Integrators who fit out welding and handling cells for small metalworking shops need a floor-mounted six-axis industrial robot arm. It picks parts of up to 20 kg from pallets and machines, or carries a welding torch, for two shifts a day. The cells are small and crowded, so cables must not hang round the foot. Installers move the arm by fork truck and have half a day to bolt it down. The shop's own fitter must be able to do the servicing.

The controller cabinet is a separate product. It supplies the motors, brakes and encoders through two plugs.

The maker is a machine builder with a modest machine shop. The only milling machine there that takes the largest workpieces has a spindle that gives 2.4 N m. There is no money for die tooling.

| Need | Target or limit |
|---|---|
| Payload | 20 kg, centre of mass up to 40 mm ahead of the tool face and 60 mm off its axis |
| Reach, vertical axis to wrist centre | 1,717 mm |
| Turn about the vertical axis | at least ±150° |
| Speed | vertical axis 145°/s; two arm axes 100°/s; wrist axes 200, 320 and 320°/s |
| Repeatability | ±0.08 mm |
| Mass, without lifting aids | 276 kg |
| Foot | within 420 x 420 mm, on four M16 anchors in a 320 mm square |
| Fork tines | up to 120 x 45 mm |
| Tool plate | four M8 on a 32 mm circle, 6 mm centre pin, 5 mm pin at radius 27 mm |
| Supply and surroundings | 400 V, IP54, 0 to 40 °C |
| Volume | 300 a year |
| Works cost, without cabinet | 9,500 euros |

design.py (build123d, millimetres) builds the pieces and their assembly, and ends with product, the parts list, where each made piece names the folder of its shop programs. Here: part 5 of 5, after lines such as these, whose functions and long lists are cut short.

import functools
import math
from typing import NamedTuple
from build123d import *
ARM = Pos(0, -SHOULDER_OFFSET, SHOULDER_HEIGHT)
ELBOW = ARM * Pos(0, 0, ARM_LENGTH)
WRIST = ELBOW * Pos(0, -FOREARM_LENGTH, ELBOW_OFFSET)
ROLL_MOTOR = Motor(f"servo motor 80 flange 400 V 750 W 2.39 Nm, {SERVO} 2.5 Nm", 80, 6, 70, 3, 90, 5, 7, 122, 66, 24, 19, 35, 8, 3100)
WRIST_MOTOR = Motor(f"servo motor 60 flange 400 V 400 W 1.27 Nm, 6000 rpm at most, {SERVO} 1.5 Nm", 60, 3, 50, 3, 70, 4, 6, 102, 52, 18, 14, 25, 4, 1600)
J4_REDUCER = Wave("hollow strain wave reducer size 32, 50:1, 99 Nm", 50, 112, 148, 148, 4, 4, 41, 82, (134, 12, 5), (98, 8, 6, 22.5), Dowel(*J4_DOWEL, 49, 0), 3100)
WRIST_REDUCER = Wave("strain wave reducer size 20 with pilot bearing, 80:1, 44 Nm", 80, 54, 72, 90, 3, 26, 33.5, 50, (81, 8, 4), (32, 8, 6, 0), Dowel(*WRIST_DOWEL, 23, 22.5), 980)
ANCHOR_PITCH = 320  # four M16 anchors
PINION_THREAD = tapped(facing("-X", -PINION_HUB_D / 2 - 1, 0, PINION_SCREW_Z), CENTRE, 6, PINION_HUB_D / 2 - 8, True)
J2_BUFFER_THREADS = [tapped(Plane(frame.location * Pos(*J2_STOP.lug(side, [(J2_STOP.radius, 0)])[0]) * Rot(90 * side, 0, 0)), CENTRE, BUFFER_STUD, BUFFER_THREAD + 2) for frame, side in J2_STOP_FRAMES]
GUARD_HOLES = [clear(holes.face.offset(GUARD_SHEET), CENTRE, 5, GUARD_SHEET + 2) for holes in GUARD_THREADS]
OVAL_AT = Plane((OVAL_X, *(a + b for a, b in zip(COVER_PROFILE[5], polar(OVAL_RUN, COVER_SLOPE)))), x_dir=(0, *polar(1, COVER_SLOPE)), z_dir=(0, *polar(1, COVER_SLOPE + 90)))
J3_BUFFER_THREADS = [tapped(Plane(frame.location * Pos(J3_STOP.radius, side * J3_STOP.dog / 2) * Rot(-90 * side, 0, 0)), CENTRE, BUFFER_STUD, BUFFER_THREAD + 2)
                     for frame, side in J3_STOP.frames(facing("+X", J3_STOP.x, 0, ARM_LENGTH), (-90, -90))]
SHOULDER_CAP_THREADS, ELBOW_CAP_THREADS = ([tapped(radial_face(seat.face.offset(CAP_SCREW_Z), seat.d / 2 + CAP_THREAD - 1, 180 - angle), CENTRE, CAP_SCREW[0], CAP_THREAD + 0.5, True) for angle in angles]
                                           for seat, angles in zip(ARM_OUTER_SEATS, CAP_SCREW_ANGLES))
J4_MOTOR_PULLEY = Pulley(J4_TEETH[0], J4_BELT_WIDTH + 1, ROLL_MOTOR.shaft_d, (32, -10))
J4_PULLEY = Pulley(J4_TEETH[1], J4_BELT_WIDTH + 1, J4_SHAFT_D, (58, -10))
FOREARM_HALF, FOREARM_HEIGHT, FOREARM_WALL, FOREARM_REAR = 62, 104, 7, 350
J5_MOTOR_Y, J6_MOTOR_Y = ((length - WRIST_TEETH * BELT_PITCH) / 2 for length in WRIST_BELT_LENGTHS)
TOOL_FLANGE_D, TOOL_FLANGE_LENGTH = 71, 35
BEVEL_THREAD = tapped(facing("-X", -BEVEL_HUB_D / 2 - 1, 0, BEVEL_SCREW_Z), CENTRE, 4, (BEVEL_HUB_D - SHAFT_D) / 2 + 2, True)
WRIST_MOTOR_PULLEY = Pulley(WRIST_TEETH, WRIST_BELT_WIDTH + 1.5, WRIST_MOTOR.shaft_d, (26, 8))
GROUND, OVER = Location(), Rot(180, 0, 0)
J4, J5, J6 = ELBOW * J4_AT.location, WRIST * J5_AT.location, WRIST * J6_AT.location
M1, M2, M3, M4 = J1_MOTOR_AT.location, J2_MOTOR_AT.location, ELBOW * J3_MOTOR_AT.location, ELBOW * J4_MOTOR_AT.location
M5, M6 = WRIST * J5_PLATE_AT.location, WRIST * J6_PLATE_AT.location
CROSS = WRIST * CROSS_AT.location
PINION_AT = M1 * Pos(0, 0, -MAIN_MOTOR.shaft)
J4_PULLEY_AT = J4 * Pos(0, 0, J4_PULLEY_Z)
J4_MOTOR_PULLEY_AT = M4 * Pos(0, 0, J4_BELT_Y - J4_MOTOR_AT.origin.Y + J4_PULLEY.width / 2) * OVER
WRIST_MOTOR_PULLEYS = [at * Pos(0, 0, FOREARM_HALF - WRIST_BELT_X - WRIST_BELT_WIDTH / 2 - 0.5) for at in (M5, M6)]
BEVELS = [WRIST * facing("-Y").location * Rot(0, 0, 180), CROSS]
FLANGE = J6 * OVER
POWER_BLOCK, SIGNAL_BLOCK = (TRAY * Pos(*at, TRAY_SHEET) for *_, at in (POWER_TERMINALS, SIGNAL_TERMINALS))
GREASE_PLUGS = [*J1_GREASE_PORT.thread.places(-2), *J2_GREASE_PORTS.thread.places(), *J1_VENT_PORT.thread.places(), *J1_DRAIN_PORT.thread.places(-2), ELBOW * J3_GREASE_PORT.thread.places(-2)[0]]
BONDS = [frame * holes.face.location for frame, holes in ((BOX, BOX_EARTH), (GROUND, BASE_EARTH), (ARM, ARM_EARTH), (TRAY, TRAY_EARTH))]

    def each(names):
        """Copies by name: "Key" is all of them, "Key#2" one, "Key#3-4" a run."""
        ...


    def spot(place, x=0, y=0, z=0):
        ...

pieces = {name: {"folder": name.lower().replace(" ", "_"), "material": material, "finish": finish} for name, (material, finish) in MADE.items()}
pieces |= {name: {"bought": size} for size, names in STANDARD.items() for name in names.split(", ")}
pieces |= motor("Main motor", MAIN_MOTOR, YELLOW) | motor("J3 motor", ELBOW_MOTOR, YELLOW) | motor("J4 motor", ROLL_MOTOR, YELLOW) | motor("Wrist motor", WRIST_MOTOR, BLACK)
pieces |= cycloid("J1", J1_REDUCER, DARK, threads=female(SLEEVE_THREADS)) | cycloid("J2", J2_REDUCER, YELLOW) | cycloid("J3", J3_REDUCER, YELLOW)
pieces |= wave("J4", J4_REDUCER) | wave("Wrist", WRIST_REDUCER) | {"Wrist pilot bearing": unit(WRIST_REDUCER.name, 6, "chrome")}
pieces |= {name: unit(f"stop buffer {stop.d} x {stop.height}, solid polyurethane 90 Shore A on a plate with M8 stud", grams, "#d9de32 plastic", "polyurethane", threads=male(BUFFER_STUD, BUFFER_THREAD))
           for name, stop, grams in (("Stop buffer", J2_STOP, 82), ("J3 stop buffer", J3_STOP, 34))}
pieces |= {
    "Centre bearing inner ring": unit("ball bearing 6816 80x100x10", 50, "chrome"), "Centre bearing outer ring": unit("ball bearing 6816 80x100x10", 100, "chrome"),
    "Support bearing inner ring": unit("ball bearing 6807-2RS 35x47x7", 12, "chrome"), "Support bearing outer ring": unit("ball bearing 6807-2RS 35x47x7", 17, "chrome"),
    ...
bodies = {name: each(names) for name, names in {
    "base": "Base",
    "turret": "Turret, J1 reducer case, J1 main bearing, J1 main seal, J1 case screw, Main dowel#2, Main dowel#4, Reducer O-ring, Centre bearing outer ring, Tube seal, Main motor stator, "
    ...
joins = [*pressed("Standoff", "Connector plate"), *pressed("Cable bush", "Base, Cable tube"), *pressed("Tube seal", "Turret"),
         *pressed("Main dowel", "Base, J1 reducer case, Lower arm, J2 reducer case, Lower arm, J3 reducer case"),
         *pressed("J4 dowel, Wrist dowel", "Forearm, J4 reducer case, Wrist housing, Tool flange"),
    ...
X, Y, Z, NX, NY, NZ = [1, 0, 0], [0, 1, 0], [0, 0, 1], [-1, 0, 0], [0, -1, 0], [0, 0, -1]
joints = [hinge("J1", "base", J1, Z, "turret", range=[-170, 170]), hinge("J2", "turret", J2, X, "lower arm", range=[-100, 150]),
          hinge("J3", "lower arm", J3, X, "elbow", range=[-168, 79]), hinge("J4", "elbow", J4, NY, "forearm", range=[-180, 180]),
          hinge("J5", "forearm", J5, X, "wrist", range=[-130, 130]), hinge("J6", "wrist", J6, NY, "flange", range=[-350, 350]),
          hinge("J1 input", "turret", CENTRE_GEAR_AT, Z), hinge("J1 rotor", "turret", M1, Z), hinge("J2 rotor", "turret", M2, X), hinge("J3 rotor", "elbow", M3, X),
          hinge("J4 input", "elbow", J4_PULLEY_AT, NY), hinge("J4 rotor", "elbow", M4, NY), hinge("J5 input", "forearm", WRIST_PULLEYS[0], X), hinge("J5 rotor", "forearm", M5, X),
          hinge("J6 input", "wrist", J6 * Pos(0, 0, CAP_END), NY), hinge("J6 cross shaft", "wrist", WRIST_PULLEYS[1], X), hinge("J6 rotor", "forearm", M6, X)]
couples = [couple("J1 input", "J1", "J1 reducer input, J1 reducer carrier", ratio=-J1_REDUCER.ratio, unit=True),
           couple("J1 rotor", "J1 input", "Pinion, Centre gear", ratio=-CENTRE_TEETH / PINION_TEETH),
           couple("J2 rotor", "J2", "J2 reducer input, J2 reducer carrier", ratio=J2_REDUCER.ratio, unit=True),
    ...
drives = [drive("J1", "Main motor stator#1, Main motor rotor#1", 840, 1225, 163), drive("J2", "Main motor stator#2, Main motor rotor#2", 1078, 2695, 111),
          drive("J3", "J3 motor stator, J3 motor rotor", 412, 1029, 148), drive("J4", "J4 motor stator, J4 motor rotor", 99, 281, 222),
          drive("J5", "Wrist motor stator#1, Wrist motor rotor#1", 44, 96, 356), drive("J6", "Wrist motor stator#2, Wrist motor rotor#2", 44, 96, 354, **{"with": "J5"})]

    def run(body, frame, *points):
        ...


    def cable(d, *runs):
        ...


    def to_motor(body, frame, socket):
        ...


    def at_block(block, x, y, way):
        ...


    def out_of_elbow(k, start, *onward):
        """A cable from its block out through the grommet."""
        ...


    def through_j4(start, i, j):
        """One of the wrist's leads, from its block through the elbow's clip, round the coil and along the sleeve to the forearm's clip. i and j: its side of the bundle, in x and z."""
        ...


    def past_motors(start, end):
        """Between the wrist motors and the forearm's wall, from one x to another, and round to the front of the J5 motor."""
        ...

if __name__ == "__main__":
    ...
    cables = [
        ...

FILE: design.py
        out_of_elbow(3, at_block(SIGNAL_BLOCK, 10, -4, Z), run("elbow", ELBOW, ((160, 78, 146), (1, 0, -0.2)), ((183, 58, 139), (0, -1, -0.2))), to_motor("elbow", M4, ROLL_MOTOR.encoder_socket)),
        cable(6, through_j4(at_block(POWER_BLOCK, -20, -4, Z), -1, 1), past_motors(-8, -26), run("forearm", WRIST, ((-13, J5_MOTOR_Y - 62, 18), (0.55, 0, -0.8))), to_motor("forearm", M5, WRIST_MOTOR.power_socket)),
        cable(5, through_j4(at_block(SIGNAL_BLOCK, -14, -6, Z), 1, 1), past_motors(0, 24), run("forearm", WRIST, ((36, J5_MOTOR_Y - 62, 18), (0.55, 0, -0.8))), to_motor("forearm", M5, WRIST_MOTOR.encoder_socket)),
        cable(6, through_j4(at_block(POWER_BLOCK, 0, 2, Z), 1, -1), to_motor("forearm", M6, WRIST_MOTOR.power_socket)),
        cable(5, through_j4(at_block(SIGNAL_BLOCK, 7, 4, Z), -1, -1), run("forearm", WRIST, *(((x, FOREARM_REAR + 15.5, 2.5), (-1, 0, -0.1)) for x in (-23.5, -32.5))), to_motor("forearm", M6, WRIST_MOTOR.encoder_socket)),
    ]

    def put(names, way=None, travel=0):
        copies = [names] if names.startswith("@") else each(names)
        return {"put": copies, "from": way, "travel": travel} if way else {"put": copies}

    def laid(names, how):
        return {"put": each(names), "in_place": how}

    def group(name, *steps):
        return {"group": name, "steps": list(steps)}

    def outward(place):
        return [round(v, 4) for v in Plane(place).z_dir]

    def radial(name, first, frame, *sets, travel=25):
        return [put(f"{name}#{first + k}", outward(frame * holes.face.location), travel) for k, holes in enumerate(sets)]

    def whole_motor(prefix, k=1):
        return put(", ".join(f"{prefix} {part}#{k}" for part in ("stator", "rotor", "brake", "encoder")))

    def whole_cycloid(axis):
        return put(", ".join(f"{axis} {part}" for part in ("reducer case", "reducer carrier", "reducer input", "main bearing", "main seal")))

    def whole_wave(axis, k=1):
        return ", ".join(f"{axis} {part}#{k}" for part in ("reducer case", "output bearing", "flexspline", "wave generator", *["pilot bearing"] * (axis == "Wrist")))

    def small_bearing(k, way, travel=45):
        return put(f"Shaft bearing inner ring#{k}, Shaft bearing outer ring#{k}", way, travel)

    def key_in(k, frame):
        return put(f"Key#{k}", outward(frame * Rot(0, 90, 0)), 10)

    def wrist_drive(k, frame, way):
        return group(f"J{4 + k} drive", put(f"Input cap#{k}"), small_bearing(k, way), laid(f"Bearing circlip#{k}", "opened"), put(f"Input shaft#{k}", way, 45), put(f"Input seal#{k}", way, 25),
                     key_in(2 * k - 1, frame), key_in(2 * k, frame), put(whole_wave("Wrist", k), way, 30))

    def bond(k):
        return [put(f"Bonding {part}#{k}", outward(BONDS[k - 1]), 12) for part in ("lug", "screw")]

    def plug(k):
        return put(f"Grease plug#{k}", outward(GREASE_PLUGS[k - 1]), 15)

    def hub_cover(name, first, threads):
        return [put(name, NX, 25), *radial("Hub cap screw", first, ARM, *threads, travel=35)]

    def wrist_motor_unit(k, way):
        return group(f"J{4 + k} motor", whole_motor("Wrist motor", k), put(f"Wrist motor plate#{k}", way, 35), put(f"Wrist motor screw#{4 * k - 3}-{4 * k}", [-v for v in way], 115),
                     put(f"Wrist motor pulley#{k}", way, 25), *radial("Pulley set screw", 2 + k, WRIST_MOTOR_PULLEYS[k - 1], *WRIST_MOTOR_PULLEY.threads))

    # Each reducer goes in as sold. In the shop the J2 and J3 input gears are screwed to their motors before they slide into their reducers
    # The forearm's box stands in line with the J4 output screws, 175 away: they go in from the side and take a short bit on a torque wrench.
    order = [
        put("Base"), put("Cable bush#1", Z, 125), *bond(2), plug(5), put("Cable tube", Z, 110), put("Tube O-ring", Z, 145), put("Drain O-ring, Main dowel#1", Z, 100),
        group("J1 reducer", whole_cycloid("J1"), laid("Reducer O-ring#1", "opened"), put("Main dowel#2", Z, 15), put("Centre gear", Z, 40), put("Centre gear screw", Z, 25), put("Centre spacer", Z, 30),
              put("Centre bearing inner ring, Centre bearing outer ring", Z, 15)),
        group("turret", put("Turret"), put("@J1 reducer", NZ, 70), put("J1 case screw", NZ, 50),
              put("Tube seal", Z, 12), *map(plug, (1, 2, 3, 4)),
              *(put(f"Stop buffer#{k}", outward(holes.face.location), 14) for k, holes in enumerate(J2_BUFFER_THREADS, 1))),
        put("@turret", Z, 145), put("J1 output screw", NZ, 45), group("J1 stop", put("Stop bush"), put("Stop pin", Z, 120)), put("@J1 stop", Z, 120), put("Stop pin screw", Y, 40),
        put("Cable bush#2", Z, 20), put("Motor cable insert", X, 45), put("Harness clamp#2", X, 45), put("Clamp screw#3-4", X, 45),
        group("J1 motor", whole_motor("Main motor"), laid("Motor O-ring#1", "opened"), put("Pinion", NZ, 45), *radial("Pinion set screw", 1, PINION_AT, PINION_THREAD)),
        put("@J1 motor", Z, 60), put("Main motor screw#1-4", Z, 175), put("Motor guard", X, 60), *radial("Guard screw", 1, GROUND, *GUARD_HOLES),
        group("J2 reducer", whole_cycloid("J2"), laid("Reducer O-ring#2", "opened"), put("Main dowel#4", X, 15)), put("@J2 reducer", NX, 80), put("J2 case screw", NX, 50),
        group("J2 motor", whole_motor("Main motor", 2), laid("Motor O-ring#2", "opened")), put("@J2 motor", X, 60), put("Main motor screw#5-8", X, 175), put("J2 input screw", NX, 75),
        group("lower arm", put("Lower arm"), put("Main dowel#3, Main dowel#5", X, 40), *radial("J3 stop buffer", 1, ARM, *J3_BUFFER_THREADS), put("Output O-ring", X, 30), put("Outlet plug", NX, 15), *bond(3)),
        put("@lower arm", NX, 60), put("J2 output screw", NX, 65), *hub_cover("Shoulder cap", 1, SHOULDER_CAP_THREADS),
        group("J3 reducer", whole_cycloid("J3"), laid("J3 O-ring", "opened"), put("Main dowel#6", X, 15)),
        group("J3 motor", whole_motor("J3 motor"), laid("Motor O-ring#3", "opened")),
        group("J4 reducer", put(whole_wave("J4")), put("J4 dowel#2", Y, 12), put("J4 key", NX, 10), put("J4 pulley", Y, 35), laid("J4 circlip", "opened"),
              *radial("Pulley set screw", 1, J4_PULLEY_AT, *J4_PULLEY.threads)),
        group("J4 motor", whole_motor("J4 motor"), put("J4 motor plate", NY, 45), put("J4 motor screw", Y, 130), put("J4 motor pulley", NY, 30),
              *radial("Pulley set screw", 2, J4_MOTOR_PULLEY_AT, *J4_MOTOR_PULLEY.threads)),

        group("elbow", put("Elbow housing"), plug(6), put("Fixing plug", X, 40), put("Pad screw", Z, 12), put("@J3 reducer", NX, 90), put("J3 case screw", NX, 45), put("Dust seal", NX, 20),
              put("@J3 motor", X, 80), put("J3 motor screw", X, 165), put("J3 input screw", NX, 100), put("@J4 reducer", NY, 45), put("J4 case screw", NY, 50), put("@J4 motor", Y, 35), laid("J4 belt", "threaded"),
              put("J4 plate screw", Y, 20), put("Lid gasket", NY, 10), put("Belt lid", NY, 10), put("Lid screw", NY, 15), put("J4 sleeve", NY, 90), put("Grommet", X, 12),
              put("Outlet gasket, Service gasket", NX, 10), put("Cable outlet, Service plate", NX, 10), put("Outlet screw, Service plate screw, Blanking plug", NX, 20), put("Outlet gland", NX, 35)),
        put("@elbow", X, 50), put("J3 output screw", NX, 85), *hub_cover("Elbow cap", 3, ELBOW_CAP_THREADS),
        wrist_drive(1, J5, X), wrist_drive(2, J6, NY), wrist_motor_unit(1, NX), wrist_motor_unit(2, X),
        group("J6 head", put("@J6 drive"), put("Mitre gear#1", Y, 20), *radial("Gear set screw", 1, BEVELS[0], BEVEL_THREAD)),
        group("cross shaft", put("Cross shaft"), small_bearing(4, NX, 60)),
        group("trunnion", put("Trunnion"), put("Cross shaft seal", X, 20), put("@cross shaft", X, 60), small_bearing(3, NX), put("Support bearing inner ring, Support bearing outer ring", X, 40),
              {"put": each("Key#5"), "path": [[0, 2, 0], [-20, 2, 0]]}, key_in(6, CROSS), put("Mitre gear#2", NX, 25), *radial("Gear set screw", 2, BEVELS[1], BEVEL_THREAD)),
        group("wrist housing", put("Wrist housing"), put("Wrist dowel#1", NX, 25), put("Wrist grease plug#1", Z, 12), put("Wrist grease plug#2", NZ, 12)),
        group("support", put("Support cap"), put("Support spring", NX, 14), put("Zero plug", X, 10)),
        group("flange", put("Tool flange"), put("Wrist dowel#2", Y, 10)),
        group("forearm", put("Forearm"), put("J4 dowel#1", Y, 12), put("@wrist housing", NY, 110), put("@J5 drive", NX, 40), put("J5 case screw", NX, 25), put("J5 output screw", X, 105),
              put("@trunnion", X, 55), put("Trunnion screw", X, 35), put("@support", X, 25), put("Support cap screw", X, 20),
              put("@J6 head", NY, 45), put("J6 case screw", NY, 25), put("@flange", NY, 10), put("Tool flange screw", NY, 50),
              put("Wrist pulley#1", NX, 20), put("Wrist pulley#2", X, 20), laid("Pulley circlip", "opened"),
              put("@J5 motor", NX, 125), put("@J6 motor", X, 125), put("Wrist plate screw#1-4", NX, 15), put("Wrist plate screw#5-8", X, 15)),
        put("@forearm", NY, 20),
        *[{"put": each(f"J4 output screw#{k}"), "path": [[0, -30, 0], [round(x, 1), -30, round(z, 1)]]} for k, (x, z) in enumerate(J4_REDUCER.out_spots, 1)],
        {"put": each("Cable clip#2"), "path": [[-3, 0, 0], [0, -20, 0], [-72, 0, 0]]}, put("Cable clip screw#2", NX, 80),
        laid("J5 belt, J6 belt", "threaded"),  # once the wrist motors' leads are plugged in through the hand windows
        put("Clamp insert", NX, 30), put("Harness clamp#1", NX, 30), put("Clamp screw#1-2", NX, 30),
        group("cable cover", put("Cable cover"), put("Cover grommet", outward(OVAL_AT.location), 10)), put("@cable cover", NX, 80), put("Cable cover screw", NX, 70),
        put("Side gasket#1", NX, 35), put("Side gasket#2", X, 35), put("Side cover#1", NX, 35), put("Side cover#2", X, 35), put("Side cover screw#1-10", NX, 40), put("Side cover screw#11-20", X, 40),
        put("Cable clip#1", Y, 110), put("Cable clip screw#1", Y, 120),
        group("terminal tray", put("Terminal tray"), *bond(4), put("Terminal block, Signal block", Z, 10), put("Terminal screw", Z, 22)), put("@terminal tray", Y, 95), put("Tray screw", Y, 30),
        put("Elbow gasket", Y, 10), put("Elbow cover", Y, 10), put("Elbow cover screw", Y, 15),
        put("Box gasket", Y, 10), put("Connector box", Y, 10), put("Box screw", Y, 190), put("Entry gland", Y, 180), *bond(1),
        group("connector plate", put("Connector plate"), put("Standoff", Y, 15), put("Battery board", NY, 10), put("Board screw", NY, 12), put("Stud lug", NY, 10), put("Earth screw", NY, 22),
              put("Earth seal", Y, 20), put("Earth nut#1", Y, 20), put("Earth nut#2", Y, 15), put("Socket gasket", Y, 10),
              put("Power socket, Power hood, Power latch, Signal socket, Signal hood, Signal latch", Y, 22), put("Socket screw", Y, 12)),
        put("Plate gasket", Y, 10), put("@connector plate", Y, 25), put("Plate screw", Y, 15),
        put("Fork pocket#1", NX, 10), put("Fork pocket#2", X, 10), put("Pocket screw#1-2", NX, 200), put("Pocket screw#3-4", X, 200),
    ]

    show = [{"move": dict(zip(("J1", "J2", "J3", "J4", "J5", "J6"), pose)), "seconds": seconds} for *pose, seconds in (
        (-45, 40, 10, 0, 40, 90, 1.3), (-45, 10, 5, 0, 75, 90, 0.8), (30, -15, -10, 95, -60, -90, 1.2), (70, 35, 15, 0, 40, -270, 1.3), (0, 0, 0, 0, 0, 0, 1.4))]

    product = {
        "name": "Six-axis industrial robot arm, 20 kg, 1717 mm", "yearly": 300, "pieces": pieces, "bodies": bodies, "joins": joins, "joints": joints, "couples": couples, "drives": drives,
        "tools": [{"on": "Tool flange-1", "at": spot(FLANGE, z=TOOL_FLANGE_LENGTH), "payload_kg": 20}], "cables": cables, "order": order, "show": show,
        "stands": False, "mounted": ["Base-1"],
        "spec": {"grams": 276000, "volts": 400, "ip": 54, "mates": [["Base-1", f"holes {ANCHOR_PITCH}"], ["Tool flange-1", f"PCD {WRIST_REDUCER.out_bolts[0]}"]]},
    }
